**Kick-off: high-vacuum pump for the leak detector**

Our helium leak detector needs its own small air-cooled oil diffusion pump, bolted under the spectrometer. Bought pumps don't fit our ports. We will build 400 a year, at a works cost of about $700 each.

**Performance**
- At least 50 L/s of air at the inlet, and 1×10⁻⁶ mbar or better.
- It must keep pumping with up to 0.3 mbar in the foreline.
- The spectrometer has no trap, so stray oil vapour must be caught inside the pump.

**Host interfaces** (heights below the inlet face, distances from the pump's axis)
- Inlet: flat face, 52 mm port, four M6 screws on a 76 mm circle, at 45° to the foreline.
- Foreline: flat vertical face 151.5 mm out and 70.5 mm down; four M5 screws on a 27 mm square.
- Foreline support: horizontal 8 mm pin, square to the foreline, 84.2 mm out and 89.3 mm down.
- Blower: 25 L/s of room air, 61 mm outlet, six M6 screws on an 87 mm circle. Its face is 64 mm out, its centre 111.5 mm down, 60° clockwise from the foreline seen from above. The pump carries it: 10 N, acting 50 mm outside that face.
- Power: a switched and fused 115 V outlet, NEMA 5-15, 400 W at most.

**Limits**
- No more than 340 mm below the inlet face, and 4 kg.
- It hangs upright and runs all day in rooms of 15 to 30 °C. It meets air, helium and its own hot oil.
- If the blower stops, the heat must go off and stay off until someone has looked.
- On the bench, everything that oil fouls comes out with hand tools. The heater is changed without opening the vacuum.

We machine, fold sheet, weld and leak test in house. Regular suppliers cast, forge, stamp, mould plastics and rubber, extrude, spin, bend tube, press ceramics, grind and plate.

---

**What hangs under the spectrometer**

The pump is a boiler with a cooled barrel above it. Oil vapour rises through a stack of nozzles, blows gas downward, condenses on the barrel and runs back. The outside load is the atmosphere, 0.1 MPa. The boiler floor is the widest flat wall, 4 mm thick in its oil grooves. The atmosphere alone bends it with 1.24 × 0.1 × 43² / 4² = 14 MPa, and its 1.5 mm weld lip with at most 0.75 × 0.1 × 43² / 1.5² = 62 MPa; at 250 °C 304L yields at about 110 MPa. Temperature and cleanliness therefore settle more than strength does.

**Three ring jets and an ejector in 340 mm**

The top jet needs a wide ring for speed. The last needs a narrow one to hold back the foreline. Between skirt and wall I leave 13.5, 7 and 3.25 mm from top to bottom, with nozzle throats of 0.7, 0.9 and 1.6 mm. An ejector with a 6.5 mm throat then blows the gas into the foreline. A fourth ring jet would help against foreline pressure, but the stages stand 41 and 46 mm apart, so it would take the height from 308 to at least 349 mm.

The jets are turned 6061 aluminium tubes that centre on one another by short spigots. A 4 mm tie rod keeps them together for handling, with 0.6 mm of end play because the aluminium outgrows the steel rod.

**An oil ring as the seal**

The lowest jet tube stands on a spun aluminium bell, 50 mm tall, with notches at its foot for returning oil. Vapour at about 3 mbar pushes the oil outside the bell up by 307 Pa / (900 kg/m³ × 9.81 m/s²) = 35 mm. That ring of oil is the seal, so the bell needs no gasket at 250 °C. The charge is 80 mL.

The ejector must face the foreline. An 8 mm key on the floor fits one wide notch in the bell and none of the 6 mm oil notches. Turned wrongly, the stack stands 3 mm high. The room above it allows only 1.9 mm, so the barrel won't seat.

**Keeping oil from the spectrometer**

An open inlet would give an estimated 80 L/s, but stray vapour from the top nozzle would go straight up. I hang a 31 mm cold cap over that nozzle, reaching 2.2 mm below its lip. The ring left open in the 52 mm neck is π/4 × (52² − 31²) = 1,370 mm². The estimate falls to 60 L/s, still above the 50 asked. The cap's rim is shrunk into the barrel, 0.08 mm tight, and is cooled through it. A small hole vents the corner behind the rim, which would otherwise leak trapped air into the vacuum. The cap also backs a 14 N spring that seats the jets.

**Aluminium where it is cooled, stainless where it is hot**

The barrel has sixteen fins, 90 mm across and 2 mm thick. They and the roots between them give 0.15 m²; a plain tube of that length gives 0.016 m². If all 350 W arrives there and the moving air takes 60 W/m²K, the wall runs 39 K above the air. In stainless steel the barrel's 285 cm³ would weigh 2.3 kg instead of 0.8 kg, and the pump 5.0 kg instead of 3.5 kg. So it is 6061.

The boiler is the opposite case. Its 88.9 × 2 mm shell of 304L passes about 16 × 546×10⁻⁶ × 130 / 0.079 = 14 W over the 79 mm from floor to joint flange. Aluminium would pass ten times that.

**Getting from the boiler to the foreline port**

The ejector leaves low down and the host's port is 135 mm higher. A single bent tube looks cheapest. With a 40 mm bend radius, though, its upright would stand at least 84 mm out, where the support pin runs. I use three pieces of 20 × 1.5 mm tube and two drilled blocks instead. The upright stands 69 mm out, and the upper block takes the pin in a 9 mm hole beside the gas passage. The sockets in that block also hold two small baffles that return oil.

**Heating from below, switching off from above**

A heater in the oil would mean opening the vacuum to change it. I clamp a bought 350 W ring heater against the flat underside of the floor, at 350 W / 41.6 cm² = 8.4 W/cm². A plate and three disc springs press it on with about 600 N and follow its growth. Their stud pulls the floor's centre down with the same force: at most 3 × 600 / (2π × 4²) × (1.3 × ln(43/3) + 1) = 80 MPa, below the 100 MPa or so at which 304L yields at 300 °C. Three layers of ceramic fibre lie below.

The thermal cut-out sits on the barrel's foot, over the joint O-ring. It opens at 150 °C and is reset by hand. At 350 W / 115 V = 3.0 A the wiring is light but hot, so the heater leads are mica-glass, the cords PTFE and the terminal blocks steatite.

**Making 400 a year**

The cost aim rules out tooling that 400 pieces can't repay.
- **Barrel:** turned from hollow bar instead of die cast. The gaps between fins are 4.25 mm, wide enough for a plunging blade.
- **Jets, cold cap, flange, floor and clamp plate:** turned, then drilled or milled.
- **Bell:** spun over a former from 5052 sheet, with generous bends.
- **Shell and foreline tubes:** sawn from stock sizes, with play in their sockets.
- **Blocks and outlet flange:** milled from bar.
- **Flat baffles, brackets and covers:** laser cut, and folded where needed.
- **Terminal blocks:** pressed and fired, so without undercuts or threads.

The blower bracket is 2 mm sheet held by two of the joint screws. At their holes it sees 10 N × 69 mm / 62 mm³ = 11 MPa, and beside the blower's opening at most 10 N × 51 mm / 27 mm³ = 19 MPa. Even at 150 °C, 304 yields only at about 140 MPa.

Heater, cut-out, FKM O-rings, fasteners, cord and plug are catalogue items. All three O-rings have 2.5 mm cord in 1.9 mm grooves, a squeeze of 24%.

**Order of assembly**

1. Weld flange, foreline, floor and terminal bracket to the shell; leak test and clean.
2. Weld ejector, lowest jet tube and bell in a jig. Stack the jets on the rod and stand them over the key.
3. Shrink the cold cap into the barrel. Lower the barrel, moving it 3.5 mm aside to pass the upper block, then fit bracket, six M5 screws and cut-out.
4. Clamp the heater, wire the terminals, and close both covers.
5. Fill with oil, test the insulation and earth, and cap the ports.

**Check against the brief**

- **Speed, 50 L/s:** to be tested; estimate 60.
- **1×10⁻⁶ mbar:** to be tested; I aim at 5×10⁻⁷.
- **Foreline, 0.3 mbar:** to be tested; estimate 0.4.
- **Stray oil:** the top nozzle is covered; what still gets past is to be tested.
- **Host interfaces:** met as drawn, in pattern and position; the bracket carries the blower at 19 MPa at most, of about 140. The play is only 0.25 mm round the foreline's screws and 0.5 mm round the support pin, so the fit after welding is to be tested.
- **Cooling all day with 25 L/s in a 30 °C room, and the seals' life in hot oil:** to be tested; the air warms by about 12 K.
- **Power, 400 W:** met, 350 W at 115 V.
- **Height, 340 mm:** met, 308 mm.
- **Mass, 4 kg:** 3.5 kg as drawn. That leaves 0.5 kg for the guard, the second cut-out and the foreline joint, which have still to be weighed.
- **Blower stops:** the cut-out latches off; its response is to be tested.
- **Service:** missed in part. Barrel, jets and seals come off with hand tools, and the heater comes out from below. The boiler and the foreline with its two baffles are welded and have to be washed in place. The foreline must part from the boiler at a screwed O-ring joint and take its baffles with it; room and heat at that joint have to be worked out.
- **Cost, $700:** not costed; parts, machining, welding and leak test have to be priced before the series is released. Stock tube, catalogue parts and the absence of casting dies serve it.

Weak spots, all still open:
- The cut-out doesn't notice a dry boiler while the blower runs, so the oil must be checked at service. The heater could then overheat its wiring, so a second hand-reset cut-out must be wired in series, with its sensing bulb on the boiler and its button clear of the heat; its setting has to be found by test.
- The terminal bracket is welded to the boiler and may reach 200 to 230 °C, and the barrel's foot is at about 150 °C when the cut-out opens. Either burns a hand reaching for the reset button, so boiler and terminal box need a perforated guard, and the button is pressed only once the pump has cooled; how hot the guard gets, and how much hotter they run inside it, has to be tested.
- The oil ring ends close to the top of the bell, so the charge must be measured. How much overfilling it bears has to be tested before release; if that is too little, the bell must be taller.
- The pump must cool for 30 minutes before it is vented. Nothing in the model enforces that, so the host must keep its vent valve shut meanwhile; its designers have still to be asked, and the time has to be confirmed by test.

Open points, none of them in the model that follows yet:
- Second cut-out and guard: no pump is released without them.
- Removable foreline: test pumps may go ahead without it, the series may not.

design.py (build123d, millimetres) builds the pieces and their assembly, and ends with product, the parts list, where each made piece names the folder of its shop programs. Its other words: bodies: what moves as one, the first standing still; joins: how the copies of a body hold; after: joints that move first; springs: their two ends; cables: drawn only; order: each copy with the way it comes from, and how far; along: threaded on before the wire is fixed; part_of: the larger machine; carries: the load of its use; yearly: how many are made in a year; spec: the ratings, loads, sizes and flows of such a product; harnesses: wires and cables with their ends, holds and runs, cut to length; fills: oil, gas, sand, potting or vacuum in a vessel, not drawn. Part 1 of 2:

FILE: design.py
"""Air-cooled oil diffusion pump, 2 inch: three ring jets and an ejector, 115 V, 350 W."""
from collections import namedtuple
from math import cos, radians, sin, sqrt

from build123d import *


THIN, THICK = 1, 1.5  # sheet gauges, each bent on a radius of its own thickness
EDGE = 0.5  # chamfer of turned rims
SLIP = 0.1  # play of turned spigots
PIPE_PLAY, SHELL_PLAY = 0.3, 0.5  # play of welded fits, which take tube as it is sold
M3_CLEAR, M4_CLEAR, M5_CLEAR, M6_CLEAR = 3.4, 4.5, 5.5, 6.6
M3_THIN_NUT, M3_NUT, M4_NUT, M5_THIN_NUT, M5_NUT, M6_NUT, WAVE_WASHER, STUD_FLANGE = 1.5, 2.4, 3.2, 2.5, 4.7, 5.2, 0.5, 0.8  # heights
SEAL, GLAND_W, GLAND_DEEP = 2.5, 3.3, 1.9  # O-ring cord, squeezed 24 %
INLET_RING, INLET_SEAL, PORT_RING, PORT_SEAL = 60, 61, 21, 21.5  # O-rings and the seats that they are stretched over

# Boiler
SHELL_D, SHELL_WALL = 88.9, 2
JOINT_Z, JOINT_D, JOINT_PCD, JOINT_SCREWS, JOINT_START = 127.5, 114, 103, 6, 30
FLANGE_T, LOCK_WASHER = 6.5, 1.6
FLANGE_BORE, FLANGE_SOCKET = 85, 1  # flush with the shell's bore, so that their seam lies open
FLOOR_Z, FLOOR_RIM, FLOOR_T, PLATEAU_D = 38, 4, 7, 76.2
SEAT_D, SEAT_PLAY = 86.3, 0.2  # the shell is bored from below to a shoulder for the floor
PAD_D, WELD_LIP = 77, 1.5  # round its heater pad the floor is thinned to match the shell
CHANNELS, CHANNEL_W, CHANNEL_START = 6, 6, 30  # oil ways in floor and jet base
KEY_W, KEY_R = 8, 41.5  # the floor's key aims the ejector at the foreline and enters no oil way
LEAD_HOLE, LEAD_Z = 8.3, 12.7
SHELL_BORE = SHELL_D - 2 * SHELL_WALL
SHELL_H = JOINT_Z - FLANGE_T + FLANGE_SOCKET

# Barrel, from its joint face
BARREL_H, BORE, ROOT_D, NECK_D, FOOT_T, FOOT_FILLET = 180.5, 50, 54, 55.5, 9, 3
FINS, FIN_D, FIN_T, FIN_PITCH, FIN_TOP = 16, 90, 2, 6.25, 140.5
INLET_D, INLET_T, INLET_PCD, INLET_HOLE, INLET_HOLES, INLET_START = 90, 10.5, 76, 7, 4, 45
SPIGOT_D = FLANGE_BORE - 0.4  # room for the aluminium to grow in the hot stainless flange
SPIGOT_H, MOUTH_D, MOUTH_H = 4, 82.5, 10  # the mouth leads the oil out to the boiler wall, past the hot jet base
NECK_BORE, NECK_TAPER = 52, 4
FOOT_TOP = JOINT_Z + FOOT_T

# Foreline
PIPE_D, PIPE_WALL, BLOCK = 20, 1.5, 25.4
STUB_Z, RISER_X, OUTLET_Z, OUTLET_X = 102.5, 69, 237.5, 151.5
HEAD_W, HEAD_H, HEAD_BACK, HEAD_OVER = 39.5, 38.1, 14, 11.5  # upper block, from where its bores meet
CROSS_D, CROSS_SINK, CROSS_AT = 9, 12, (15.2, -18.8)
PORT_W, PORT_T, PORT_CORNER = 38, 6.5, 2
BEAD_H, BEAD_L = 1.5, 2.5  # weld fillets, across and along the tubes
SOCKET, PORT_PITCH, STUB_X = 2, 27, 41
TARGET_D, TARGET_SPOKE = 10, 1.5  # foreline baffles
PIPE_BORE = PIPE_D - 2 * PIPE_WALL
STUB_L = RISER_X - BLOCK / 2 + SOCKET - STUB_X
RISER_Z = STUB_Z + BLOCK / 2 - SOCKET
RISER_L = OUTLET_Z + HEAD_OVER - HEAD_H + SOCKET - RISER_Z
ARM_X = RISER_X - HEAD_BACK + HEAD_W - SOCKET
ARM_L = OUTLET_X - PORT_T + SOCKET - ARM_X

# Blower bracket
FAN_TURN, FAN_OUT, FAN_W, FAN_T, FAN_AXIS, FAN_FOOT = 30, 64, 107, 2, 60, 29
FAN_RELIEF = 12  # the foot's corner is cut off beside the riser
FAN_OPENING, FAN_PCD, FAN_HOLE, FAN_HOLES = 61, 87, 7.5, 6
FAN_BOLTS = [(side * JOINT_PCD / 2 * sin(radians(180 / JOINT_SCREWS)),
              FAN_OUT - JOINT_PCD / 2 * cos(radians(180 / JOINT_SCREWS))) for side in (-1, 1)]

# Nameplate
NAME_Z, NAME_H, NAME_AT, NAME_SPAN, RIVET_SPAN, RIVET_HOLE, RIVET_GRIP = 1, 33, -75, 164, 152, 3.1, 2.4
RIVET_Z = NAME_Z + NAME_H / 2
RIVET_ANGLES = [NAME_AT - RIVET_SPAN / 2, NAME_AT + RIVET_SPAN / 2]

# Jet stack: each tube ends in a drilled neck, and the skirt of the next piece makes the nozzle round it
Stage = namedtuple("Stage", "d neck bore top ports throat skirt")
LOWER = Stage(d=36, neck=32, bore=28, top=205, ports=14, throat=1.6, skirt=43.5)
MIDDLE = Stage(d=27, neck=23, bore=19, top=246, ports=9, throat=0.9, skirt=36)
UPPER = Stage(d=17, neck=13, bore=10, top=292, ports=4, throat=0.7, skirt=25)
NECK_H, REGISTER, VAPOUR_PORT, PORT_DROP = 10, 3, 5, 6.5
SKIRT_H, FLARE_H, LIP, ROOF = 16, 4, 1, 4
BASE_BORE, BASE_H, BASE_CONE, BASE_HOLE, BASE_BEND = 77, 50, 10, 32, 4  # the oil round this bell seals the vapour in
NOTCH_H, KEY_NOTCH, KEY_PLAY, TUBE_SPIGOT = 3, 3.5, 0.3, 2
EJECTOR_SEAT, EJECTOR_SHANK, EJECTOR_D, EJECTOR_L = 10, 5, 12, 20.5
EJECTOR_THROAT, EJECTOR_MOUTH, EJECTOR_CONE = 6.5, 10, 12
SPLASH_D, SPLASH_PCD, SPLASH_HOLE, SPLASH_HOLES = 72, 50, 14, 8
ROD_D, ROD_L, ROD_TAIL, ROD_THREADS = 4, 230, 5, (12, 26)
END_PLAY = 0.6  # of the stack on its tie rod, set by two jammed nuts; hot, the stack outgrows the rod by 0.35
COLD_D, COLD_H, COLD_WALL, COLD_ROOF, HUB_D, HUB_H = 31, 34, 1, 3.5, 15, 8  # cold cap of the inlet baffle
RIM_H, RIM_SUNK, RIM_GRIP, ROD_GUIDE = 6, 0.2, 0.08, 5  # its rim is shrunk into the barrel, which cools it
VENT_D, VENT_R = 1.5, 28.5  # opens the corner behind the rim
SPOKES, SPOKE_W, WINDOW_CORNER = 3, 3, 3.5
SPRING_D, SPRING_WIRE, SPRING_COILS, SPRING_FREE = 11, 1, 3, 13.2
SPRING_SEAT = SPRING_D + 1
RECESS = RIM_SUNK + RIM_H
RIM_D = INLET_SEAL + RIM_GRIP
RIM_RELIEF = [(VENT_R, -RIM_H), (RIM_D / 2, EDGE - RIM_H)]
COLD_KNEE = -HUB_H - (COLD_D - HUB_D) / 2
COLD_OUTSIDE = [(COLD_D / 2, -COLD_H), (COLD_D / 2, COLD_KNEE), (HUB_D / 2, -HUB_H), (HUB_D / 2, -RIM_H)]
COLD_INSIDE = [(COLD_D / 2 - COLD_WALL, -COLD_H), (COLD_D / 2 - COLD_WALL, COLD_KNEE - COLD_WALL / 2),
               (SPRING_SEAT / 2, -HUB_H), (SPRING_SEAT / 2, -COLD_ROOF)]
CAP_OUTSIDE = [(SPRING_SEAT / 2, ROOF), (UPPER.skirt / 2, -REGISTER), (UPPER.skirt / 2, -SKIRT_H)]
LOWER_FOOT = [(BASE_HOLE / 2 - SLIP, -TUBE_SPIGOT), (BASE_HOLE / 2 - SLIP, 0), (LOWER.d / 2, 0)]
BASE_Z = FLOOR_Z + FLOOR_RIM
BASE_TOP = BASE_Z + BASE_H
SPLASH_Z = BASE_TOP - THIN - BASE_CONE + (BASE_BORE - SPLASH_D) / 2 - END_PLAY - THICK
BAFFLE_Z = JOINT_Z + BARREL_H - RIM_SUNK
CAP_TOP = UPPER.top + ROOF
SPRING_L = BAFFLE_Z - COLD_ROOF - CAP_TOP  # the nuts inside it stop the stack at 1.9 of lift, still on its 3 high step and key

# Heater, under the floor
HEATER_D, HEATER_BORE, HEATER_T, CLAMP_T = 76, 22, 8, 6
BOSS_D, BOSS_H, KEY_PIN_D, KEY_PIN_L, KEY_PIN_X = 21.6, 6, 3, 8, 7.5  # the boss centres the heater, the pin keys the plate
LEAD_R, LEAD_Y, LEAD_WAY = 28, 3, 16
BUSH_D, BUSH_SHANK, BUSH_BORE = 11, 8, 6
DISC_SPRINGS, DISC_SPRING = 3, 0.8  # in series, each 1 free: 0.6 turn of the nut puts 600 N on the heater
FELT_D, FELT_BORE, FELT_T, LID_D = 81, 14, 6, 85.5
LID_SCREWS, LID_SPACER_D, LID_SPACER_WALL, LID_SPACER_L = [(0, -25), (0, 25)], 6, 0.5, 18.5
HEATER_STUD, COVER_STUD, SHORT_STUD, EARTH_STUD = 30, 25, 16, 10
CLAMP_Z = FLOOR_Z - HEATER_T - CLAMP_T
STACK_Z = CLAMP_Z - DISC_SPRINGS * DISC_SPRING
LID_TOP = CLAMP_Z - LID_SPACER_L
BUSH_R = sqrt(SEAT_D ** 2 - BUSH_D ** 2) / 2

# Thermal cut-out, at the back of the barrel's foot, over the joint O-ring
CUTOUT_AT, CUTOUT_R, CUTOUT_D, CUTOUT_H, EAR_PITCH, EAR_T, CABLE_D = 120, 48, 16, 14, 24, 0.5, 4.5
CUTOUT = Rot(0, 0, CUTOUT_AT) * Pos(CUTOUT_R, 0)
EARS = [CUTOUT * Pos(0, side * EAR_PITCH / 2) for side in (-1, 1)]

# Terminal box; places on its bracket are (y, z)
WEB_X, WEB_W, WEB_Z, WEB_H, TONGUE_W, TONGUE_H = -48.5, 34, 17, 66, 27, 13
BOX_X, BOX_W, BOX_Z, BOX_H, BOX_DEEP, BOX_TAB, TROUGH, TROUGH_R = -67.5, 38, 7.5, 79, 16.5, 9, 24, 45.8
TOP_STUD, MID_STUD, LOW_STUD, EARTH_AT = (10, 78), (-10.5, 36), (-10.5, 22), (-9, 74)
SPOTS, SPOT_D, SPOT_DEEP = [(7, 74.5), (5, 5.5), (11.5, 5.5)], 4, 0.15  # spot welds, (x, z) on the cover's sides
CERAMIC_L, CERAMIC_W, CERAMIC_Y, CERAMIC_CORNER = 32, 13.6, 0.5, 2
STUD_WELL, STUD_SUNK, SPACER_D, SPACER_WALL = 7, 1.6, 9, 1  # both clear the flange of a weld stud
LANES, LANE_W, LANE_FLOOR, POST_DROP = (0.75, 10.75), 8.5, 7, 2  # each pole lies between ceramic ribs, 5 under the cover
POST_L, POST_WELL, POST_SUNK, LUG = 8, 5.7, 5, 0.7  # live bolt heads lie in hexagon wells, 3 clear of the bracket
PIP_Y, PIP_RISE, PIP_D, PIP_H, PIP_HOLE = sum(LANES) / 2, 3.5, 3, 1.2, 3.5  # keys an insulator to the bracket
ENTRY_OUT, ENTRY_Z, ENTRY_HOLE, ENTRY_THREAD, ENTRY_GRIP = 9.5, 64, 8.3, 5, 10  # gland for the cut-out's cable
CORD_Z, CORD_D, GRIP_AT, CLAMP_ROLL = 61, 6, 25.5, -20
JACKET_IN = 18  # the cord's jacket runs on past the grip
KNOCKOUT = 22.2  # for a 1/2 inch conduit fitting
LEG = -WEB_X - sqrt((SHELL_D / 2) ** 2 - (WEB_W / 2 - THICK) ** 2)
COVER_OUT = WEB_X - BOX_X
SPACER_L = COVER_OUT - THIN
CERAMIC_T = SPACER_L - M5_NUT - WAVE_WASHER  # the cover seats on the upper insulator's nut
PIPS = [(PIP_Y, z + PIP_RISE) for _, z in (MID_STUD, LOW_STUD)]
PLUG_D, PLUG_L, PLUG_AT, PLUG_TURN, PLUG_ROLL = 39.5, 32, (106.5, -42), 15, 28
BLADE_PITCH, BLADE_DROP, EARTH_RISE = 12.7, 2, 11.9  # NEMA 5-15P


def section(points):
    """Half section through (radius, z) points, to be revolved."""
    with BuildSketch(Plane.XZ) as sketch:
        with BuildLine():
            Polyline(*points, close=True)
        make_face()
    return sketch.sketch


def strip(plane, points, t, radius=None):
    """Section of bent sheet; the points run anticlockwise round its outside."""
    with BuildSketch(plane) as sketch:
        with BuildLine():
            FilletPolyline(*points, radius=(radius or t) + t)
            offset(amount=t, side=Side.LEFT)
        make_face()
    return sketch.sketch


def disc(d, z0, z1, mode=Mode.ADD):
    with Locations((0, 0, (z0 + z1) / 2)):
        Cylinder(d / 2, abs(z1 - z0), mode=mode)


def bore(d, z0, z1):
    disc(d, z0, z1, Mode.SUBTRACT)


def radial(angle, z, r=0):
    """A place whose z axis points away from the pump's axis."""
    return Rot(0, 0, angle) * Pos(r, 0, z) * Rot(0, 90, 0)


def gland(d, z):
    """Section of an O-ring groove in a face; vacuum draws the ring onto its inner wall."""
    r = d / 2
    return section([(r, z), (r + GLAND_W, z), (r + GLAND_W, z - GLAND_DEEP), (r, z - GLAND_DEEP)])


def ring(d, hole, h):
    with BuildPart() as p:
        disc(d, 0, h)
        Hole(hole / 2)
    return p.part


def windows(d, hub, spoke, corner=0):
    """The openings between a baffle's spokes."""
    with BuildSketch() as sketch:
        Circle(d / 2)
        Circle(hub / 2, mode=Mode.SUBTRACT)
        with PolarLocations(d / 2, SPOKES, 180):
            Rectangle(d, spoke, mode=Mode.SUBTRACT)
        if corner:
            fillet(sketch.vertices(), corner)
    return sketch.sketch


def inlet_inside():
    """From the inlet face down: O-ring seat, which the baffle's rim closes on its inside, recess and neck."""
    r, seat, ledge = INLET_SEAL / 2, BARREL_H - GLAND_DEEP, BARREL_H - RECESS
    return [(r + GLAND_W, BARREL_H), (r + GLAND_W, seat), (r, seat), (r, ledge), (NECK_BORE / 2, ledge),
            (NECK_BORE / 2, FIN_TOP + NECK_TAPER), (BORE / 2, FIN_TOP)]


def make_barrel():
    with BuildPart() as p:
        disc(JOINT_D, 0, FOOT_T)
        disc(INLET_D, BARREL_H - INLET_T, BARREL_H)
        chamfer(p.edges().filter_by(GeomType.CIRCLE), EDGE)
        disc(SPIGOT_D, -SPIGOT_H, 0)
        chamfer(p.edges().sort_by(Axis.Z)[0], EDGE)
        disc(ROOT_D, FOOT_T, FIN_TOP)
        disc(NECK_D, FIN_TOP, BARREL_H - INLET_T)
        foot = p.edges().filter_by(GeomType.CIRCLE).filter_by_position(Axis.Z, FOOT_T - 0.1, FOOT_T + 0.1)
        fillet(foot.sort_by(SortBy.RADIUS)[0], FOOT_FILLET)
        with Locations(*[(0, 0, FIN_TOP - i * FIN_PITCH) for i in range(FINS)]):
            disc(FIN_D, -FIN_T, 0)
        Hole(BORE / 2)
        revolve(section([(BORE / 2, -SPIGOT_H), (MOUTH_D / 2, -SPIGOT_H), (BORE / 2, MOUTH_H)]), mode=Mode.SUBTRACT)
        revolve(section([*inlet_inside(), (0, FIN_TOP), (0, BARREL_H)]), mode=Mode.SUBTRACT)
        with PolarLocations(INLET_PCD / 2, INLET_HOLES, INLET_START):
            bore(INLET_HOLE, BARREL_H - INLET_T, BARREL_H)
        with PolarLocations(JOINT_PCD / 2, JOINT_SCREWS, JOINT_START):
            bore(M5_CLEAR, 0, FOOT_T)
        with Locations(*EARS):
            bore(3, 0, FOOT_T)
    return p.part


def make_boiler_shell():
    with BuildPart() as p:
        disc(SHELL_D, 0, SHELL_H)
        Hole(SHELL_BORE / 2)
        bore(SEAT_D, 0, BASE_Z)
        with Locations(radial(0, STUB_Z)):
            bore(PIPE_D + PIPE_PLAY, 0, SHELL_D)
        with Locations(radial(180, LEAD_Z)):
            bore(LEAD_HOLE, 0, SHELL_D)
        with Locations(*[radial(a, RIVET_Z) for a in RIVET_ANGLES]):
            bore(RIVET_HOLE, 0, SHELL_D)
    return p.part


def make_boiler_flange():
    with BuildPart() as p:
        disc(JOINT_D, -FLANGE_T, 0)
        chamfer(p.edges().filter_by(GeomType.CIRCLE), EDGE)
        CounterBoreHole(FLANGE_BORE / 2, FLANGE_BORE / 2 + GLAND_W, GLAND_DEEP)  # the barrel's spigot closes this gland
        bore(SHELL_D + SHELL_PLAY, -FLANGE_T, FLANGE_SOCKET - FLANGE_T)
        with PolarLocations(JOINT_PCD / 2, JOINT_SCREWS, JOINT_START):
            Hole(5 / 2)
    return p.part


def floor_underside():
    lip = FLOOR_RIM - WELD_LIP
    return [(PAD_D / 2, 0), (PAD_D / 2 + lip, lip), ((SEAT_D - SEAT_PLAY) / 2, lip)]


def make_boiler_floor():
    with BuildPart() as p:
        revolve(section([(0, 0), *floor_underside(), ((SEAT_D - SEAT_PLAY) / 2, FLOOR_RIM), (0, FLOOR_RIM)]))
        with BuildSketch(Plane.XY.offset(FLOOR_RIM)):
            Circle(KEY_R)
            Rectangle(PLATEAU_D, KEY_W, align=(Align.MAX, Align.CENTER), mode=Mode.INTERSECT)
            Circle(PLATEAU_D / 2)
            with Locations((-PLATEAU_D, 0)), GridLocations(0, KEY_W + CHANNEL_W, 1, 2):
                SlotCenterToCenter(PLATEAU_D, CHANNEL_W, mode=Mode.SUBTRACT)  # the cutter's run-out beside the key
            with PolarLocations(PLATEAU_D / 2, CHANNELS, CHANNEL_START):
                Rectangle(PLATEAU_D, CHANNEL_W, mode=Mode.SUBTRACT)
        extrude(amount=FLOOR_T - FLOOR_RIM)
    return p.part


def make_stub():
    return ring(PIPE_D, PIPE_BORE, STUB_L)


def make_riser():
    return ring(PIPE_D, PIPE_BORE, RISER_L)


def make_outlet_tube():
    return ring(PIPE_D, PIPE_BORE, ARM_L)


def pipe_way(turn, face, socket, past):
    """A flat-ended bore from a block's face to past the other bore's axis, with a socket for the tube."""
    with Locations(turn):
        bore(PIPE_BORE, -past, face)
        bore(PIPE_D + PIPE_PLAY, face - socket, face)


def make_lower_block():
    with BuildPart() as p:
        Box(BLOCK, BLOCK, BLOCK)
        pipe_way(Rot(0, -90, 0), BLOCK / 2, SOCKET, PIPE_D / 2)
        pipe_way(Rot(0, 0, 0), BLOCK / 2, SOCKET, 0)
    return p.part


def make_upper_block():
    with BuildPart() as p:
        with Locations((-HEAD_BACK, 0, HEAD_OVER)):
            Box(HEAD_W, BLOCK, HEAD_H, align=(Align.MIN, Align.CENTER, Align.MAX))
        pipe_way(Rot(0, 90, 0), HEAD_W - HEAD_BACK, SOCKET + THIN, PIPE_D / 2)
        pipe_way(Rot(0, 180, 0), HEAD_H - HEAD_OVER, SOCKET + THIN, 0)
        with Locations(Plane.XZ.offset(BLOCK / 2)), Locations(CROSS_AT):
            CounterSinkHole(CROSS_D / 2, CROSS_SINK / 2, counter_sink_angle=90)
    return p.part


def make_outlet_flange():
    with BuildPart() as p:
        with BuildSketch():
            RectangleRounded(PORT_W, PORT_W, PORT_CORNER)
        extrude(amount=-PORT_T)
        Hole(PIPE_BORE / 2)
        bore(PIPE_D + PIPE_PLAY, -PORT_T, SOCKET - PORT_T)
        revolve(gland(PORT_SEAL, 0), mode=Mode.SUBTRACT)
        with GridLocations(PORT_PITCH, PORT_PITCH, 2, 2):
            Hole(M5_CLEAR / 2)
    return p.part


def make_foreline_baffle():
    """Oil vapour strikes its middle; along the tube's wall it is open, so the oil drains back however it is turned"""
    with BuildPart() as p:
        disc(PIPE_D, 0, THIN)
        extrude(windows(PIPE_BORE, TARGET_D, TARGET_SPOKE), THIN, mode=Mode.SUBTRACT)
    return p.part


def make_blower_bracket():
    with BuildPart() as p:
        extrude(strip(Plane.YZ, [(0, FAN_AXIS), (0, 0), (FAN_FOOT, 0)], FAN_T), FAN_W / 2, both=True)
        chamfer(p.edges().filter_by(Axis.Z).group_by(Axis.Y)[-1].sort_by(Axis.X)[-1], FAN_RELIEF)
        with Locations(Plane.XZ), Locations((0, FAN_AXIS)):
            disc(FAN_W, -FAN_T, 0)
            Hole(FAN_OPENING / 2)
            with PolarLocations(FAN_PCD / 2, FAN_HOLES, 90):
                Hole(FAN_HOLE / 2)
        with Locations(*FAN_BOLTS):
            Hole(M5_CLEAR / 2)
    return p.part


def make_nameplate():
    r = SHELL_D / 2
    with BuildPart() as p:
        revolve(section([(r, 0), (r + THIN, 0), (r + THIN, NAME_H), (r, NAME_H)]), revolution_arc=NAME_SPAN)
        with Locations(*[radial((NAME_SPAN + side * RIVET_SPAN) / 2, NAME_H / 2) for side in (-1, 1)]):
            bore(RIVET_HOLE, 0, SHELL_D)
    return p.part


def bell():
    """Inside of the spun jet base, from its flat top to its rim."""
    r = BASE_BORE / 2
    return FilletPolyline((BASE_HOLE / 2, 0), (r - BASE_CONE, 0), (r, BASE_CONE), (r, BASE_H - THIN), radius=BASE_BEND)


def make_jet_base():
    r, rim = BASE_BORE / 2, BASE_H - THIN
    with BuildPart() as p:
        with BuildSketch(Plane.XZ):
            with BuildLine():
                bell()
                offset(amount=THIN, side=Side.RIGHT)
            make_face()
        revolve()
        with Locations((0, 0, rim)):
            with PolarLocations(r, CHANNELS, CHANNEL_START):
                Box(4 * THIN, CHANNEL_W, 2 * NOTCH_H, mode=Mode.SUBTRACT)
            with Locations((-r, 0)):
                Box(4 * THIN, KEY_W + KEY_PLAY, 2 * KEY_NOTCH, mode=Mode.SUBTRACT)
    return p.part


def skirt_inside(stage):
    """From the lip up to the seat on that stage's tube (z = 0): flare, throat, ring chamber, register."""
    throat, register = stage.d / 2 + stage.throat, stage.neck / 2
    return [(stage.skirt / 2 - LIP, -SKIRT_H), (throat, FLARE_H - SKIRT_H), (throat, -REGISTER),
            (register, -REGISTER), (register, 0)]


def cone(stage, below):
    """From the throat down to the next lip: the nozzle's inner wall, which leads its vapour out past the skirt below."""
    return [(stage.d / 2, stage.top - below.top + FLARE_H - SKIRT_H), (below.skirt / 2, -REGISTER), (below.skirt / 2, -SKIRT_H)]


def neck(stage, top):
    r = (stage.neck - SLIP) / 2
    return [(r - EDGE, top), (r, top - EDGE), (r, top - NECK_H), (stage.d / 2, top - NECK_H)]


def vapour_ports(stage, top):
    with Locations(*[radial(360 * i / stage.ports, top - PORT_DROP) for i in range(stage.ports)]):
        bore(VAPOUR_PORT, stage.bore / 2 - 1, stage.d / 2)


def jet_tube(stage, below):
    top, r = stage.top - below.top, stage.bore / 2
    with BuildPart() as p:
        revolve(section([*skirt_inside(below), (r, 0), (r, top), *neck(stage, top), *cone(stage, below)]))
        vapour_ports(stage, top)
    return p.part


def make_lower_jet():
    top, r = LOWER.top - BASE_TOP, LOWER.bore / 2
    with BuildPart() as p:
        revolve(section([(r, -TUBE_SPIGOT), (r, top), *neck(LOWER, top), *LOWER_FOOT[::-1]]))
        vapour_ports(LOWER, top)
        with Locations(radial(0, STUB_Z - BASE_TOP)):
            bore(EJECTOR_SEAT, 0, LOWER.d)
    return p.part


def make_middle_jet():
    return jet_tube(MIDDLE, LOWER)


def make_upper_jet():
    return jet_tube(UPPER, MIDDLE)


def make_jet_cap():
    with BuildPart() as p:
        revolve(section([*skirt_inside(UPPER), (0, 0), (0, ROOF), *CAP_OUTSIDE]))
        Hole(M4_CLEAR / 2)
    return p.part


def make_ejector():
    with BuildPart() as p:
        disc(EJECTOR_SEAT - SLIP, -EJECTOR_SHANK, 0)
        chamfer(p.edges().sort_by(Axis.Z)[0], EDGE)
        disc(EJECTOR_D, 0, EJECTOR_L)
        Hole(EJECTOR_THROAT / 2)
        with Locations((0, 0, EJECTOR_L - EJECTOR_CONE / 2)):
            Cone(EJECTOR_THROAT / 2, EJECTOR_MOUTH / 2, EJECTOR_CONE, mode=Mode.SUBTRACT)
    return p.part


def make_splash_baffle():
    with BuildPart() as p:
        disc(SPLASH_D, 0, THICK)
        Hole(M4_CLEAR / 2)
        with PolarLocations(SPLASH_PCD / 2, SPLASH_HOLES):
            Hole(SPLASH_HOLE / 2)
    return p.part


def make_tie_rod():
    return pin(ROD_D, ROD_L)


def make_inlet_baffle():
    """A cold cap on three spokes. It reaches below the top nozzle's lip, guides the tie rod and backs the spring"""
    with BuildPart() as p:
        revolve(section([(0, 0), (0, -COLD_ROOF), *COLD_INSIDE[::-1], *COLD_OUTSIDE, *RIM_RELIEF, (RIM_D / 2, 0)]))
        extrude(windows(NECK_BORE, HUB_D, SPOKE_W, WINDOW_CORNER), -RIM_H, mode=Mode.SUBTRACT)
        Hole(ROD_GUIDE / 2)
        with Locations((VENT_R, 0)):
            Hole(VENT_D / 2)
    return p.part


def make_jet_spring():
    """Seats the stack with 14 N; drawn as the sleeve that its coils fill"""
    return ring(SPRING_D, SPRING_D - 2 * SPRING_WIRE, SPRING_L)


def make_clamp_plate():
    with BuildPart() as p:
        disc(HEATER_D, 0, CLAMP_T)
        disc(BOSS_D, CLAMP_T, CLAMP_T + BOSS_H)
        chamfer(p.edges().sort_by(Axis.Z)[-1], EDGE)
        Hole(M6_CLEAR / 2)
        with Locations((KEY_PIN_X, 0)):
            Hole(M3_CLEAR / 2)
        with Locations((-LEAD_R, 0)):
            Hole(LEAD_WAY / 2)
        with Locations(*LID_SCREWS):
            Hole(4 / 2)
    return p.part


def make_insulation():
    with BuildPart() as p:
        with BuildSketch():
            Circle(FELT_D / 2)
            Circle(FELT_BORE / 2, mode=Mode.SUBTRACT)
            SlotCenterPoint((-FELT_D / 2, 0), (-LEAD_R, 0), LEAD_WAY, mode=Mode.SUBTRACT)
            with Locations(*LID_SCREWS):
                Circle((LID_SPACER_D + SHELL_PLAY) / 2, mode=Mode.SUBTRACT)
        extrude(amount=FELT_T)
    return p.part


def make_cover_spacer():
    return ring(LID_SPACER_D, LID_SPACER_D - 2 * LID_SPACER_WALL, LID_SPACER_L)


def make_bottom_cover():
    with BuildPart() as p:
        disc(LID_D, 0, THIN)
        with Locations(*LID_SCREWS):
            Hole(M4_CLEAR / 2)
    return p.part


def make_terminal_bracket():
    y = WEB_W / 2
    with BuildPart() as p:
        extrude(strip(Plane.XY.offset(TONGUE_H), [(LEG, y), (0, y), (0, -y), (LEG, -y)], THICK), WEB_H - TONGUE_H, dir=(0, 0, 1))
        Box(THICK, TONGUE_W, TONGUE_H, align=(Align.MIN, Align.CENTER, Align.MIN))
        with Locations(Plane.YZ), Locations((0, -WEB_Z)), Locations(*PIPS):
            bore(PIP_HOLE, 0, THICK)
    return p.part


def make_spacer():
    return ring(SPACER_D, SPACER_D - 2 * SPACER_WALL, SPACER_L)


def make_terminal_cover():
    """One folded blank. The tabs of its ends are spot welded inside its sides; the lower end runs on as a trough for the leads."""
    y, bend, tab = BOX_W / 2, 2 * THIN, BOX_W / 2 - THIN - SLIP
    with BuildPart() as p:
        sides = strip(Plane.XY.offset(bend), [(BOX_DEEP, y), (0, y), (0, -y), (BOX_DEEP, -y)], THIN)
        extrude(sides, BOX_H - 2 * bend, dir=(0, 0, 1))
        ends = strip(Plane.XZ, [(BOX_DEEP, BOX_H), (0, BOX_H), (0, 0), (TROUGH, 0)], THIN)
        extrude(ends, tab - bend, both=True)
        top = strip(Plane.YZ.offset(bend), [(tab, BOX_H - BOX_TAB), (tab, BOX_H), (-tab, BOX_H), (-tab, BOX_H - BOX_TAB)], THIN)
        extrude(top, BOX_DEEP - bend, dir=(1, 0, 0))
        trough = strip(Plane.YZ.offset(bend), [(-tab, BOX_TAB), (-tab, 0), (tab, 0), (tab, BOX_TAB)], THIN)
        extrude(trough, TROUGH - bend, dir=(1, 0, 0))
        with Locations((-BOX_X, 0)):
            bore(2 * TROUGH_R, 0, THIN)
        with Locations(Plane.YZ), Locations((0, -BOX_Z)):
            with Locations(TOP_STUD, MID_STUD):
                bore(M6_CLEAR, 0, THIN)
            with Locations((0, CORD_Z)):
                bore(KNOCKOUT, 0, THIN)
        with Locations(Plane.XZ):
            with Locations((COVER_OUT - ENTRY_OUT, ENTRY_Z - BOX_Z)):
                bore(ENTRY_HOLE, -y, THIN - y)
            with Locations(*SPOTS):
                bore(SPOT_D, y - SPOT_DEEP, y)
                bore(SPOT_D, -y, SPOT_DEEP - y)
    return p.part


def make_insulator():
    """The upper one carries both posts; the lower one guides the heater's leads and lugs up to them."""
    with BuildPart() as p:
        with BuildSketch() as plan:
            with Locations((0, CERAMIC_Y)):
                Rectangle(CERAMIC_W, CERAMIC_L)
            fillet(plan.vertices().group_by(Axis.Y)[0], CERAMIC_CORNER)
        extrude(amount=CERAMIC_T)
        chamfer(p.edges().group_by(Axis.Z)[-1], EDGE)
        with Locations((0, MID_STUD[0])):
            Hole(M5_CLEAR / 2)
            bore(STUD_WELL, 0, STUD_SUNK)
        with Locations((PIP_RISE, PIP_Y)):
            disc(PIP_D, -PIP_H, 0)
        for y in LANES:
            with Locations((0, y, CERAMIC_T)):
                Box(CERAMIC_W, LANE_W, 2 * (CERAMIC_T - LANE_FLOOR), mode=Mode.SUBTRACT)
            with Locations((-POST_DROP, y)):
                Hole(M3_CLEAR / 2)
            extrude(Pos(-POST_DROP, y) * hexagon(POST_WELL), POST_SUNK, mode=Mode.SUBTRACT)
    return p.part


# Bought parts, to their catalogue sizes
def pin(d, length):
    with BuildPart() as p:
        disc(d, 0, length)
    return p.part


def weld_stud(d, length):
    with BuildPart() as p:
        disc(d, 0, length)
        disc(d + 1.5, 0, STUD_FLANGE)
    return p.part


def hexagon(flats, z=0):
    with BuildSketch(Plane.XY.offset(z)) as sketch:
        RegularPolygon(flats / 2, 6, major_radius=False)
    return sketch.sketch


def nut(d, flats, h):
    with BuildPart() as p:
        extrude(hexagon(flats), h)
        Hole(d / 2)
    return p.part


def screw(d, length, head_d, head_h, crown, key):
    with BuildPart() as p:
        disc(head_d, 0, head_h)
        fillet(p.edges().sort_by(Axis.Z)[-1], crown)
        disc(d, -length, 0)
        extrude(hexagon(key, head_h), -0.55 * head_h, mode=Mode.SUBTRACT)
    return p.part


def o_ring(d):
    """Drawn as sold, neither stretched nor squeezed"""
    with BuildPart() as p:
        Torus((d + SEAL) / 2, SEAL / 2)
    return p.part


def make_terminal_screw():
    with BuildPart() as p:
        extrude(hexagon(5.5), 2)
        disc(3, -POST_L, 0)
    return p.part


def make_lead_bush():
    """Its shoulder lies inside the shell, its clip outside"""
    with BuildPart() as p:
        disc(BUSH_D, -2, 0)
        disc(BUSH_SHANK, 0, 3.5)
        Hole(BUSH_BORE / 2)
    return p.part


def make_filler_ring():
    """Drawn as the fillet that it is melted into."""
    r = PIPE_D / 2
    with BuildPart() as p:
        revolve(section([(r, 0), (r + BEAD_H, 0), (r, BEAD_L)]))
    return p.part


def make_disc_spring():
    with BuildPart() as p:
        revolve(section([(3.1, 0), (6.25, DISC_SPRING - 0.7), (6.25, DISC_SPRING), (3.1, 0.7)]))
    return p.part


def make_thermal_cutout():
    """Opens the live lead when the cooling air fails, and stays open until its button is pressed"""
    with BuildPart() as p:
        with BuildSketch():
            SlotCenterToCenter(EAR_PITCH, 7, rotation=90)
            with GridLocations(0, EAR_PITCH, 1, 2):
                Circle(M3_CLEAR / 2, mode=Mode.SUBTRACT)
        extrude(amount=EAR_T)
        disc(CUTOUT_D, 0, CUTOUT_H)
        disc(4, CUTOUT_H, CUTOUT_H + 3)
    return p.part


def make_cable_gland():
    with BuildPart() as p:
        disc(10.5, 0, 15)
        fillet(p.edges().sort_by(Axis.Z)[-1], 2)
        extrude(hexagon(11), 3)
        extrude(hexagon(11, 6), 6)
        disc(8, -ENTRY_THREAD, 0)
        Hole(CABLE_D / 2)
    return p.part


def make_cap_nut():
    with BuildPart() as p:
        disc(7.6, 0, 10)
        fillet(p.edges().sort_by(Axis.Z)[-1], 3.6)
        extrude(hexagon(8), 4)
        bore(5, 0, 6)
    return p.part


def make_rivet():
    with BuildPart() as p:
        with BuildSketch(Plane.XZ):
            with BuildLine():
                RadiusArc((0, 1.8), (2.6, 0), 2.8)
                Polyline((2.6, 0), (1.5, 0), (1.5, -RIVET_GRIP), (2.6, -RIVET_GRIP))
                RadiusArc((2.6, -RIVET_GRIP), (0, -RIVET_GRIP - 1.8), 2.8)
                Line((0, -RIVET_GRIP - 1.8), (0, 1.8))
            make_face()
        revolve()
    return p.part


def make_cord_clamp():
    """Die-cast two-screw connector with a 1/2 inch conduit thread."""
    with BuildPart() as p:
        revolve(section([(7, -7), (10.5, -7), (10.5, 0), (12, 0), (12, 2), (9.5, 2), (9.5, 18), (7, 21),
                         (CORD_D / 2, 21), (7, 17)]))
        with Locations((0, 0, 9.5)), PolarLocations(9.5, 8):
            Box(2, 2, 15)
        with Locations((0, 0, GRIP_AT)):
            Cylinder(6.5, 9)
            Box(22, 6, 9)
            Box(22, 2, 9, mode=Mode.SUBTRACT)
            with GridLocations(15, 0, 2, 1), Locations(Rot(-90, 0, 0)):
                disc(3.5, -11, 3)
                disc(6.5, 3, 5.5)
                with Locations((0, 0, 5.5)):
                    Box(1, 7, 2, mode=Mode.SUBTRACT)
        Hole(CORD_D / 2)
    return p.part


def make_locknut():
    with BuildPart() as p:
        disc(28.5, 0, 3)
        Hole(10.5)
        with PolarLocations(15, 6):
            Hole(2.5)
    return p.part


def make_plug():
    r = PLUG_D / 2
    with BuildPart() as p:
        revolve(section([(0, 0), (r - 3.5, 0), (r - 3.5, -2), (r - 1.8, -2), (r - 1.8, 0), (r - 1, 0), (r, -1), (r, -16),
                         (r - 7, -26), (6, -PLUG_L), (0, -PLUG_L)]))
    return p.part


def make_plug_blade():
    with BuildPart() as p:
        Box(1.5, 6.35, 16.5, align=(Align.CENTER, Align.CENTER, Align.MIN))
        fillet(p.edges().filter_by(Axis.X).group_by(Axis.Z)[-1], 2.5)
        with Locations(radial(0, 12)):
            Hole(1.6)
    return p.part


def make_plug_earth_pin():
    with BuildPart() as p:
        extrude(strip(Plane.XY, [(-2.4, 2.4), (-2.4, -2.4), (2.4, -2.4), (2.4, 2.4)], 0.8, 1.4), 19, dir=(0, 0, 1))
    return p.part


def on_web(at, out=0):
    """A place on the terminal bracket, its z axis pointing into the box."""
    return Pos(WEB_X - out, *at) * Rot(0, -90, 0)


def in_box(at, out):
    return [WEB_X - out, *at]

POSTS = [(y, MID_STUD[1] - POST_DROP) for y in LANES]
LUG_OUT, EARTH_OUT = LANE_FLOOR + M3_THIN_NUT, STUD_FLANGE + M4_NUT
ENTRY = Pos(WEB_X - ENTRY_OUT, BOX_W / 2, ENTRY_Z) * Rot(-90, 0, 90)
PLUG = Pos(*PLUG_AT, PLUG_D / 2) * Rot(0, 0, PLUG_TURN) * Rot(90, 0, 0) * Rot(0, 0, PLUG_ROLL)
FLIP = Rot(180, 0, 0)

if __name__ == "__main__":
    bolts = [Pos(0, 0, FOOT_TOP) * at for at in PolarLocations(JOINT_PCD / 2, JOINT_SCREWS, JOINT_START)]
    on_foot, on_bracket = bolts[:-2], [Pos(0, 0, FAN_T) * at for at in bolts[-2:]]
    baffle = make_foreline_baffle()
    m4_nut, disc_spring = nut(4, 7, M4_NUT), make_disc_spring()
    seams = [radial(0, STUB_Z, RISER_X - BLOCK / 2) * FLIP, Pos(RISER_X, 0, RISER_Z + SOCKET),
             Pos(RISER_X, 0, RISER_Z + RISER_L - SOCKET) * FLIP, radial(0, OUTLET_Z, ARM_X + SOCKET),
             radial(0, OUTLET_Z, OUTLET_X - PORT_T) * FLIP]
    assembly = Compound(children=[
        Location() * make_boiler_shell(),  # Boiler shell-1
        Pos(0, 0, JOINT_Z) * make_boiler_flange(),  # Boiler flange-1
        Pos(0, 0, FLOOR_Z) * make_boiler_floor(),  # Boiler floor-1
        Pos(KEY_PIN_X, 0, FLOOR_Z) * FLIP * pin(KEY_PIN_D, KEY_PIN_L),  # Key pin-1
        Pos(0, 0, FLOOR_Z) * FLIP * weld_stud(6, HEATER_STUD),  # Heater stud-1
        radial(0, STUB_Z, STUB_X) * make_stub(),  # Stub-1
        Pos(RISER_X, 0, STUB_Z) * make_lower_block(),  # Lower block-1
        Pos(RISER_X, 0, RISER_Z) * make_riser(),  # Riser-1
        Pos(RISER_X, 0, OUTLET_Z) * make_upper_block(),  # Upper block-1
        Pos(RISER_X, 0, RISER_Z + RISER_L) * baffle,  # Foreline baffle-1
        radial(0, OUTLET_Z, ARM_X - THIN) * baffle,  # Foreline baffle-2
        radial(0, OUTLET_Z, ARM_X) * make_outlet_tube(),  # Outlet tube-1
        radial(0, OUTLET_Z, OUTLET_X) * make_outlet_flange(),  # Outlet flange-1
        *[at * make_filler_ring() for at in seams],  # Filler ring
        radial(0, OUTLET_Z, OUTLET_X - GLAND_DEEP + SEAL / 2) * o_ring(PORT_RING),  # Outlet O-ring-1
        Pos(0, 0, BASE_TOP - THIN) * FLIP * make_jet_base(),  # Jet base-1
        Pos(0, 0, BASE_TOP) * make_lower_jet(),  # Lower jet-1
        radial(0, STUB_Z, LOWER.d / 2) * make_ejector(),  # Ejector-1
        Pos(0, 0, LOWER.top) * make_middle_jet(),  # Middle jet-1
        Pos(0, 0, MIDDLE.top) * make_upper_jet(),  # Upper jet-1
        Pos(0, 0, UPPER.top) * make_jet_cap(),  # Jet cap-1
        Pos(0, 0, SPLASH_Z) * make_splash_baffle(),  # Splash baffle-1
        Pos(0, 0, SPLASH_Z - ROD_TAIL) * make_tie_rod(),  # Tie rod-1
        *[Pos(0, 0, z) * m4_nut for z in (SPLASH_Z - M4_NUT, SPLASH_Z + THICK, CAP_TOP, CAP_TOP + M4_NUT)],  # Rod nut
        Pos(0, 0, CAP_TOP) * make_jet_spring(),  # Jet spring-1
        Pos(0, 0, BAFFLE_Z) * make_inlet_baffle(),  # Inlet baffle-1
        Pos(0, 0, JOINT_Z - GLAND_DEEP / 2) * o_ring(FLANGE_BORE),  # Joint O-ring-1
        Pos(0, 0, JOINT_Z) * make_barrel(),  # Barrel-1
        Pos(0, 0, JOINT_Z + BARREL_H - GLAND_DEEP + SEAL / 2) * o_ring(INLET_RING),  # Inlet O-ring-1
        Rot(0, 0, FAN_TURN) * Pos(0, -FAN_OUT, FOOT_TOP) * make_blower_bracket(),  # Blower bracket-1
        *[at * ring(8.8, 5.1, LOCK_WASHER) for at in on_foot + on_bracket],  # Lock washer
        *[at * Pos(0, 0, LOCK_WASHER) * screw(5, 16, 8.5, 5, 0.4, 4) for at in on_foot],  # Joint screw
        *[at * Pos(0, 0, LOCK_WASHER) * screw(5, 18, 8.5, 5, 0.4, 4) for at in on_bracket],  # Bracket screw
        Rot(0, 0, NAME_AT - NAME_SPAN / 2) * Pos(0, 0, NAME_Z) * make_nameplate(),  # Nameplate-1
        *[radial(a, RIVET_Z, SHELL_D / 2 + THIN) * make_rivet() for a in RIVET_ANGLES],  # Rivet
        Pos(0, 0, FLOOR_Z - HEATER_T) * ring(HEATER_D, HEATER_BORE, HEATER_T),  # Heater-1
        radial(180, LEAD_Z, BUSH_R) * make_lead_bush(),  # Lead bush-1
        radial(180, LEAD_Z, SHELL_D / 2) * ring(15, BUSH_SHANK, 0.3),  # Bush clip-1
        Pos(0, 0, CLAMP_Z) * make_clamp_plate(),  # Clamp plate-1
        Pos(0, 0, FOOT_TOP) * CUTOUT * make_thermal_cutout(),  # Thermal cutout-1
        *[Pos(0, 0, FOOT_TOP + EAR_T) * at * screw(3, 6, 5.5, 3, 0.3, 2.5) for at in EARS],  # Cutout screw
        *[Pos(0, 0, STACK_Z + (i + i % 2) * DISC_SPRING) * Rot(180 * i, 0, 0) * disc_spring for i in range(DISC_SPRINGS)],  # Disc spring
        *[Pos(0, 0, STACK_Z - n * M6_NUT) * nut(6, 10, M6_NUT) for n in (1, 2)],  # Heater nut
        *[Pos(0, 0, LID_TOP + i * FELT_T) * make_insulation() for i in range(3)],  # Insulation
        Pos(0, 0, LID_TOP - THIN) * make_bottom_cover(),  # Bottom cover-1
        *[Pos(*at, LID_TOP) * make_cover_spacer() for at in LID_SCREWS],  # Cover spacer
        *[Pos(*at, LID_TOP - THIN) * FLIP * screw(4, 25, 7.6, 2.2, 1.9, 2.5) for at in LID_SCREWS],  # Cover screw
        Pos(WEB_X, 0, WEB_Z) * make_terminal_bracket(),  # Terminal bracket-1
        *[on_web(at) * weld_stud(5, COVER_STUD) for at in (TOP_STUD, MID_STUD)],  # Cover stud
        on_web(LOW_STUD) * weld_stud(5, SHORT_STUD),  # Short stud-1
        on_web(EARTH_AT) * weld_stud(4, EARTH_STUD),  # Earth stud-1
        *[on_web(EARTH_AT, out) * m4_nut for out in (STUD_FLANGE, EARTH_OUT + LUG + WAVE_WASHER)],  # Earth nut
        on_web(EARTH_AT, EARTH_OUT + LUG) * ring(9, 4.3, WAVE_WASHER),  # Earth washer-1
        *[on_web((0, z)) * make_insulator() for _, z in (MID_STUD, LOW_STUD)],  # Insulator
        *[on_web(at, POST_SUNK) * FLIP * make_terminal_screw() for at in POSTS],  # Terminal screw
        *[on_web(at, LANE_FLOOR) * nut(3, 5.5, M3_THIN_NUT) for at in POSTS],  # Post nut
        *[on_web(at, LUG_OUT + 2 * LUG) * ring(7, 3.2, WAVE_WASHER) for at in POSTS],  # Terminal washer
        *[on_web(at, LUG_OUT + 2 * LUG + WAVE_WASHER) * nut(3, 5.5, M3_NUT) for at in POSTS],  # Terminal nut
        *[on_web(at, CERAMIC_T) * ring(10, 5.3, WAVE_WASHER) for at in (MID_STUD, LOW_STUD)],  # Insulator washer
        on_web(MID_STUD, CERAMIC_T + WAVE_WASHER) * nut(5, 8, M5_NUT),  # Insulator nut-1
        on_web(LOW_STUD, CERAMIC_T + WAVE_WASHER) * nut(5, 8, M5_THIN_NUT),  # Thin nut-1
        on_web(TOP_STUD) * make_spacer(),  # Spacer-1
        Pos(BOX_X, 0, BOX_Z) * make_terminal_cover(),  # Terminal cover-1
        *[on_web(at, COVER_OUT) * ring(10, 5.3, WAVE_WASHER) for at in (TOP_STUD, MID_STUD)],  # Cover washer
        *[on_web(at, COVER_OUT + WAVE_WASHER) * make_cap_nut() for at in (TOP_STUD, MID_STUD)],  # Cap nut
        ENTRY * make_cable_gland(),  # Cable gland-1
        ENTRY * Pos(0, 0, -THIN) * FLIP * nut(8, 11, 2.5),  # Gland nut-1
        on_web((0, CORD_Z), COVER_OUT) * Rot(0, 0, CLAMP_ROLL) * make_cord_clamp(),  # Cord clamp-1
        on_web((0, CORD_Z), COVER_OUT - THIN) * FLIP * make_locknut(),  # Locknut-1
        PLUG * make_plug(),  # Plug-1
        *[PLUG * Pos(side * BLADE_PITCH / 2, -BLADE_DROP) * make_plug_blade() for side in (-1, 1)],  # Plug blade
        PLUG * Pos(0, EARTH_RISE - BLADE_DROP) * make_plug_earth_pin(),  # Plug earth pin-1
    ])

STAINLESS, WELDING_STAINLESS = "stainless steel 304", "stainless steel 304L"
UP, DOWN, LEFT, RIGHT, FRONT, BACK = [0, 0, 1], [0, 0, -1], [-1, 0, 0], [1, 0, 0], [0, -1, 0], [0, 1, 0]
VOLTS, WATTS = 115, 350
AMPS = round(WATTS / VOLTS, 1)
PLUG_NAME = "mains plug NEMA 5-15P 125 V 15 A"
HOT_WIRE = "AWG18 mica-glass nickel white"
SPLICE = in_box((-4, CORD_Z - 10), 6)


def made(material, finish, *names):
    return {name: {"folder": name.lower().replace(" ", "_"), "material": material, "finish": finish} for name in names}


def bought(what, material=STAINLESS, finish="stainless steel", **more):
    return {"bought": what, "material": material, "finish": finish, **more}


def thread(male, d, pitch, length):
    return [{"male": male, "d": d, "pitch": pitch, "from": [0, 0, 0], "to": [0, 0, length]}]


def copies(name, *numbers):
    return [f"{name}-{n}" for n in numbers]


def put(way, travel, *names):
    return {"put": list(names), "from": way, "travel": travel}


def group(name, first, *steps):
    return {"group": name, "steps": [{"put": [first]}, *steps]}


def lug(n, out, way):
    return {"on": f"Terminal screw-{n}", "by": "ring M3", "at": in_box(POSTS[n - 1], out), "out": way, "row": LEFT}


def outward(angle):
    return [cos(radians(angle)), sin(radians(angle)), 0]


FORELINE = ["Boiler shell-1", "Stub-1", "Lower block-1", "Riser-1", "Upper block-1", "Outlet tube-1", "Outlet flange-1"]
JET = ["Jet base-1", "Lower jet-1", "Ejector-1", "Middle jet-1", "Upper jet-1", "Jet cap-1", "Splash baffle-1", "Tie rod-1",
       *copies("Rod nut", 1, 2, 3, 4), "Jet spring-1", "Inlet baffle-1"]
SEALS = ["Joint O-ring-1", "Inlet O-ring-1", "Outlet O-ring-1"]
WALLS = ["Barrel-1", "Boiler flange-1", "Boiler floor-1", *FORELINE]

product = {
    "name": "Air-cooled oil diffusion pump, 2 inch",
    "yearly": 400,
    "part_of": "helium leak detector",
    "pieces": {
        **made("aluminium 6061-T6", "aluminium", "Barrel", "Lower jet", "Middle jet", "Upper jet", "Jet cap", "Ejector", "Inlet baffle"),
        **made("aluminium 5052-H32", "aluminium", "Jet base", "Nameplate"),
        **made(WELDING_STAINLESS, "stainless steel", "Boiler shell", "Boiler flange", "Boiler floor", "Stub", "Lower block",
               "Riser", "Upper block", "Outlet tube", "Outlet flange"),
        **made(STAINLESS, "stainless steel", "Foreline baffle", "Splash baffle", "Tie rod", "Jet spring", "Blower bracket",
               "Clamp plate", "Bottom cover", "Terminal bracket", "Terminal cover", "Spacer", "Cover spacer"),
        **made("ceramic fibre board", "white felt", "Insulation"),
        **made("ceramic steatite", "#dcc0b8 ceramic", "Insulator"),
        "Heater": bought(f"sheathed ring heater 76 x 22 x 8, {VOLTS} V {WATTS} W, with mica-glass nickel leads for 450 C", grams=170),
        "Joint O-ring": bought(f"ORING {FLANGE_BORE}x{SEAL}", "rubber FKM", "black rubber"),
        "Inlet O-ring": bought(f"ORING {INLET_RING}x{SEAL}", "rubber FKM", "black rubber"),
        "Outlet O-ring": bought(f"ORING {PORT_RING}x{SEAL}", "rubber FKM", "black rubber"),
        "Thermal cutout": bought("bimetal thermal cut-out, 1/2 inch disc, manual reset, opens at 150 C, 250 V 10 A, potted with its cable",
                                 "PPS-GF40", "black plastic", grams=8),
        "Cutout screw": bought("ISO4762 M3x6"),
        "Cable gland": bought("cable gland M8 with FKM seal", "brass C360", "nickel", threads=thread(True, 8, 1.25, -ENTRY_THREAD)),
        "Gland nut": bought("gland locknut M8", "brass C360", "nickel", threads=thread(False, 8, 1.25, 2.5)),
        "Lead bush": bought(f"steatite shoulder bush {BUSH_BORE} x {BUSH_SHANK} x {BUSH_D}", "ceramic steatite", "white ceramic"),
        "Bush clip": bought(f"push-on retaining clip for a shaft of {BUSH_SHANK}"),  # drawn flat, without its teeth
        "Filler ring": bought(f"preformed ring of ER308L welding wire, {PIPE_D} x 1.6", WELDING_STAINLESS),
        "Disc spring": bought("disc spring DIN 2093 A 12.5 x 6.2 x 0.7, alloy 718", "nickel alloy 625"),
        "Key pin": bought(f"capacitor-discharge weld pin {KEY_PIN_D}x{KEY_PIN_L}, without flange"),
        "Heater stud": bought(f"weld stud ISO 13918 PT M6x{HEATER_STUD}", threads=thread(True, 6, 1, HEATER_STUD)),
        "Cover stud": bought(f"weld stud ISO 13918 PT M5x{COVER_STUD}", threads=thread(True, 5, 0.8, COVER_STUD)),
        "Short stud": bought(f"weld stud ISO 13918 PT M5x{SHORT_STUD}", threads=thread(True, 5, 0.8, SHORT_STUD)),
        "Earth stud": bought(f"weld stud ISO 13918 PT M4x{EARTH_STUD}", threads=thread(True, 4, 0.7, EARTH_STUD)),
        "Joint screw": bought("ISO4762 M5x16"),
        "Bracket screw": bought("ISO4762 M5x18"),
        "Lock washer": bought("lock washer DIN 7980 M5"),  # drawn flat, without its split
        "Cover screw": bought("ISO7380 M4x25"),
        "Terminal screw": bought(f"ISO4017 M3x{POST_L}"),
        "Post nut": bought("ISO4035 M3"),
        "Terminal nut": bought("ISO4032 M3"),
        "Rod nut": bought("ISO4032 M4"),
        "Earth nut": bought("ISO4032 M4"),
        "Insulator nut": bought("ISO4032 M5"),
        "Terminal washer": bought("DIN137 M3"),
        "Earth washer": bought("DIN137 M4"),
        "Insulator washer": bought("DIN137 M5"),
        "Cover washer": bought("DIN137 M5"),
        "Thin nut": bought("ISO4035 M5"),
        "Cap nut": bought("DIN1587 M5"),
        "Heater nut": bought("ISO4032 M6"),
        "Rivet": bought(f"RIVET 3x{RIVET_GRIP}"),
        "Cord clamp": bought("two-screw cord clamp, 1/2 inch conduit thread", "zinc", "zinc", threads=thread(True, 21, 1.814, -7)),
        "Locknut": bought("conduit locknut, 1/2 inch", "mild steel S235", "zinc steel", threads=thread(False, 21, 1.814, 3)),
        "Plug": bought(PLUG_NAME, "PA6", "#b4bcbc plastic"),
        "Plug blade": bought(PLUG_NAME, "brass C260", "brass"),
        "Plug earth pin": bought(PLUG_NAME, "brass C260", "brass"),
    },
    "joins": [
        # TIG seams, helium tight; along the foreline they are outside fillets
        *[[a, b, "weld"] for a, b in zip(FORELINE, FORELINE[1:])],
        *[[f"Filler ring-{n}", FORELINE[n + side], "weld"] for n in range(1, 6) for side in (0, 1)],
        ["Boiler flange-1", "Boiler shell-1", "weld"],
        ["Boiler floor-1", "Boiler shell-1", "weld"],
        # TIG with 4043 filler, in a jig that holds the ejector opposite the key notch
        ["Ejector-1", "Lower jet-1", "weld"],
        ["Lower jet-1", "Jet base-1", "weld"],
        # TIG stitches; the terminal cover's spot welds join it to itself, as the seam of its own route
        ["Foreline baffle-1", "Riser-1", "weld"],
        ["Foreline baffle-2", "Outlet tube-1", "weld"],
        ["Terminal bracket-1", "Boiler shell-1", "weld"],
        # Capacitor-discharge stud welds
        *[[stud, "Boiler floor-1", "weld"] for stud in ("Heater stud-1", "Key pin-1")],
        *[[stud, "Terminal bracket-1", "weld"] for stud in ("Cover stud-1", "Cover stud-2", "Short stud-1", "Earth stud-1")],
        # Held down by the jet spring as well as by its weight
        ["Jet base-1", "Boiler floor-1", "rests"],
        ["Inlet baffle-1", "Barrel-1", "press"],
        ["Bush clip-1", "Lead bush-1", "clamp"],
        # The rings grip their seats by 2 % of stretch
        ["Inlet O-ring-1", "Inlet baffle-1", "press"],
        ["Outlet O-ring-1", "Outlet flange-1", "press"],
    ],
    "bodies": {"pump": ["Boiler shell-1"]},
    "springs": [{"copy": "Jet spring-1", "from": ["pump", [0, 0, CAP_TOP]], "to": ["pump", [0, 0, CAP_TOP + SPRING_L]]}],
    "harnesses": [
        {"name": "Heater leads", "after": "Spacer-1",  # all lugs and the splice are crimped, of bare nickel
         "ends": {"h1": {"on": "Heater-1", "by": "lead", "at": [-LEAD_R, -LEAD_Y, FLOOR_Z - HEATER_T], "out": DOWN},
                  "h2": {"on": "Heater-1", "by": "lead", "at": [-LEAD_R, LEAD_Y, FLOOR_Z - HEATER_T], "out": DOWN},
                  "t1": {**lug(1, LUG_OUT, DOWN), "fitted_in_place": True},
                  "t2": {**lug(2, LUG_OUT, DOWN), "fitted_in_place": True}},
         "runs": [{"via": ["h1", 51, [-LEAD_R - 1, -2, LEAD_Z + 3], [-BUSH_R + 3, -1.3, LEAD_Z], in_box((-1.3, LEAD_Z), 0),
                           in_box((0, LEAD_Z), 7.5), "t1"], "dressed": True},
                  {"via": ["h2", 54, [-LEAD_R - 1, 2, LEAD_Z + 3], [-BUSH_R + 3, 1.3, LEAD_Z], in_box((1.3, LEAD_Z), -1),
                           in_box((7, LEAD_Z), 7.5), "t2"], "dressed": True}],
         "wires": [["L switched", "t1.1", "h1.1", HOT_WIRE, AMPS], ["N", "h2.1", "t2.1", HOT_WIRE, AMPS]]},
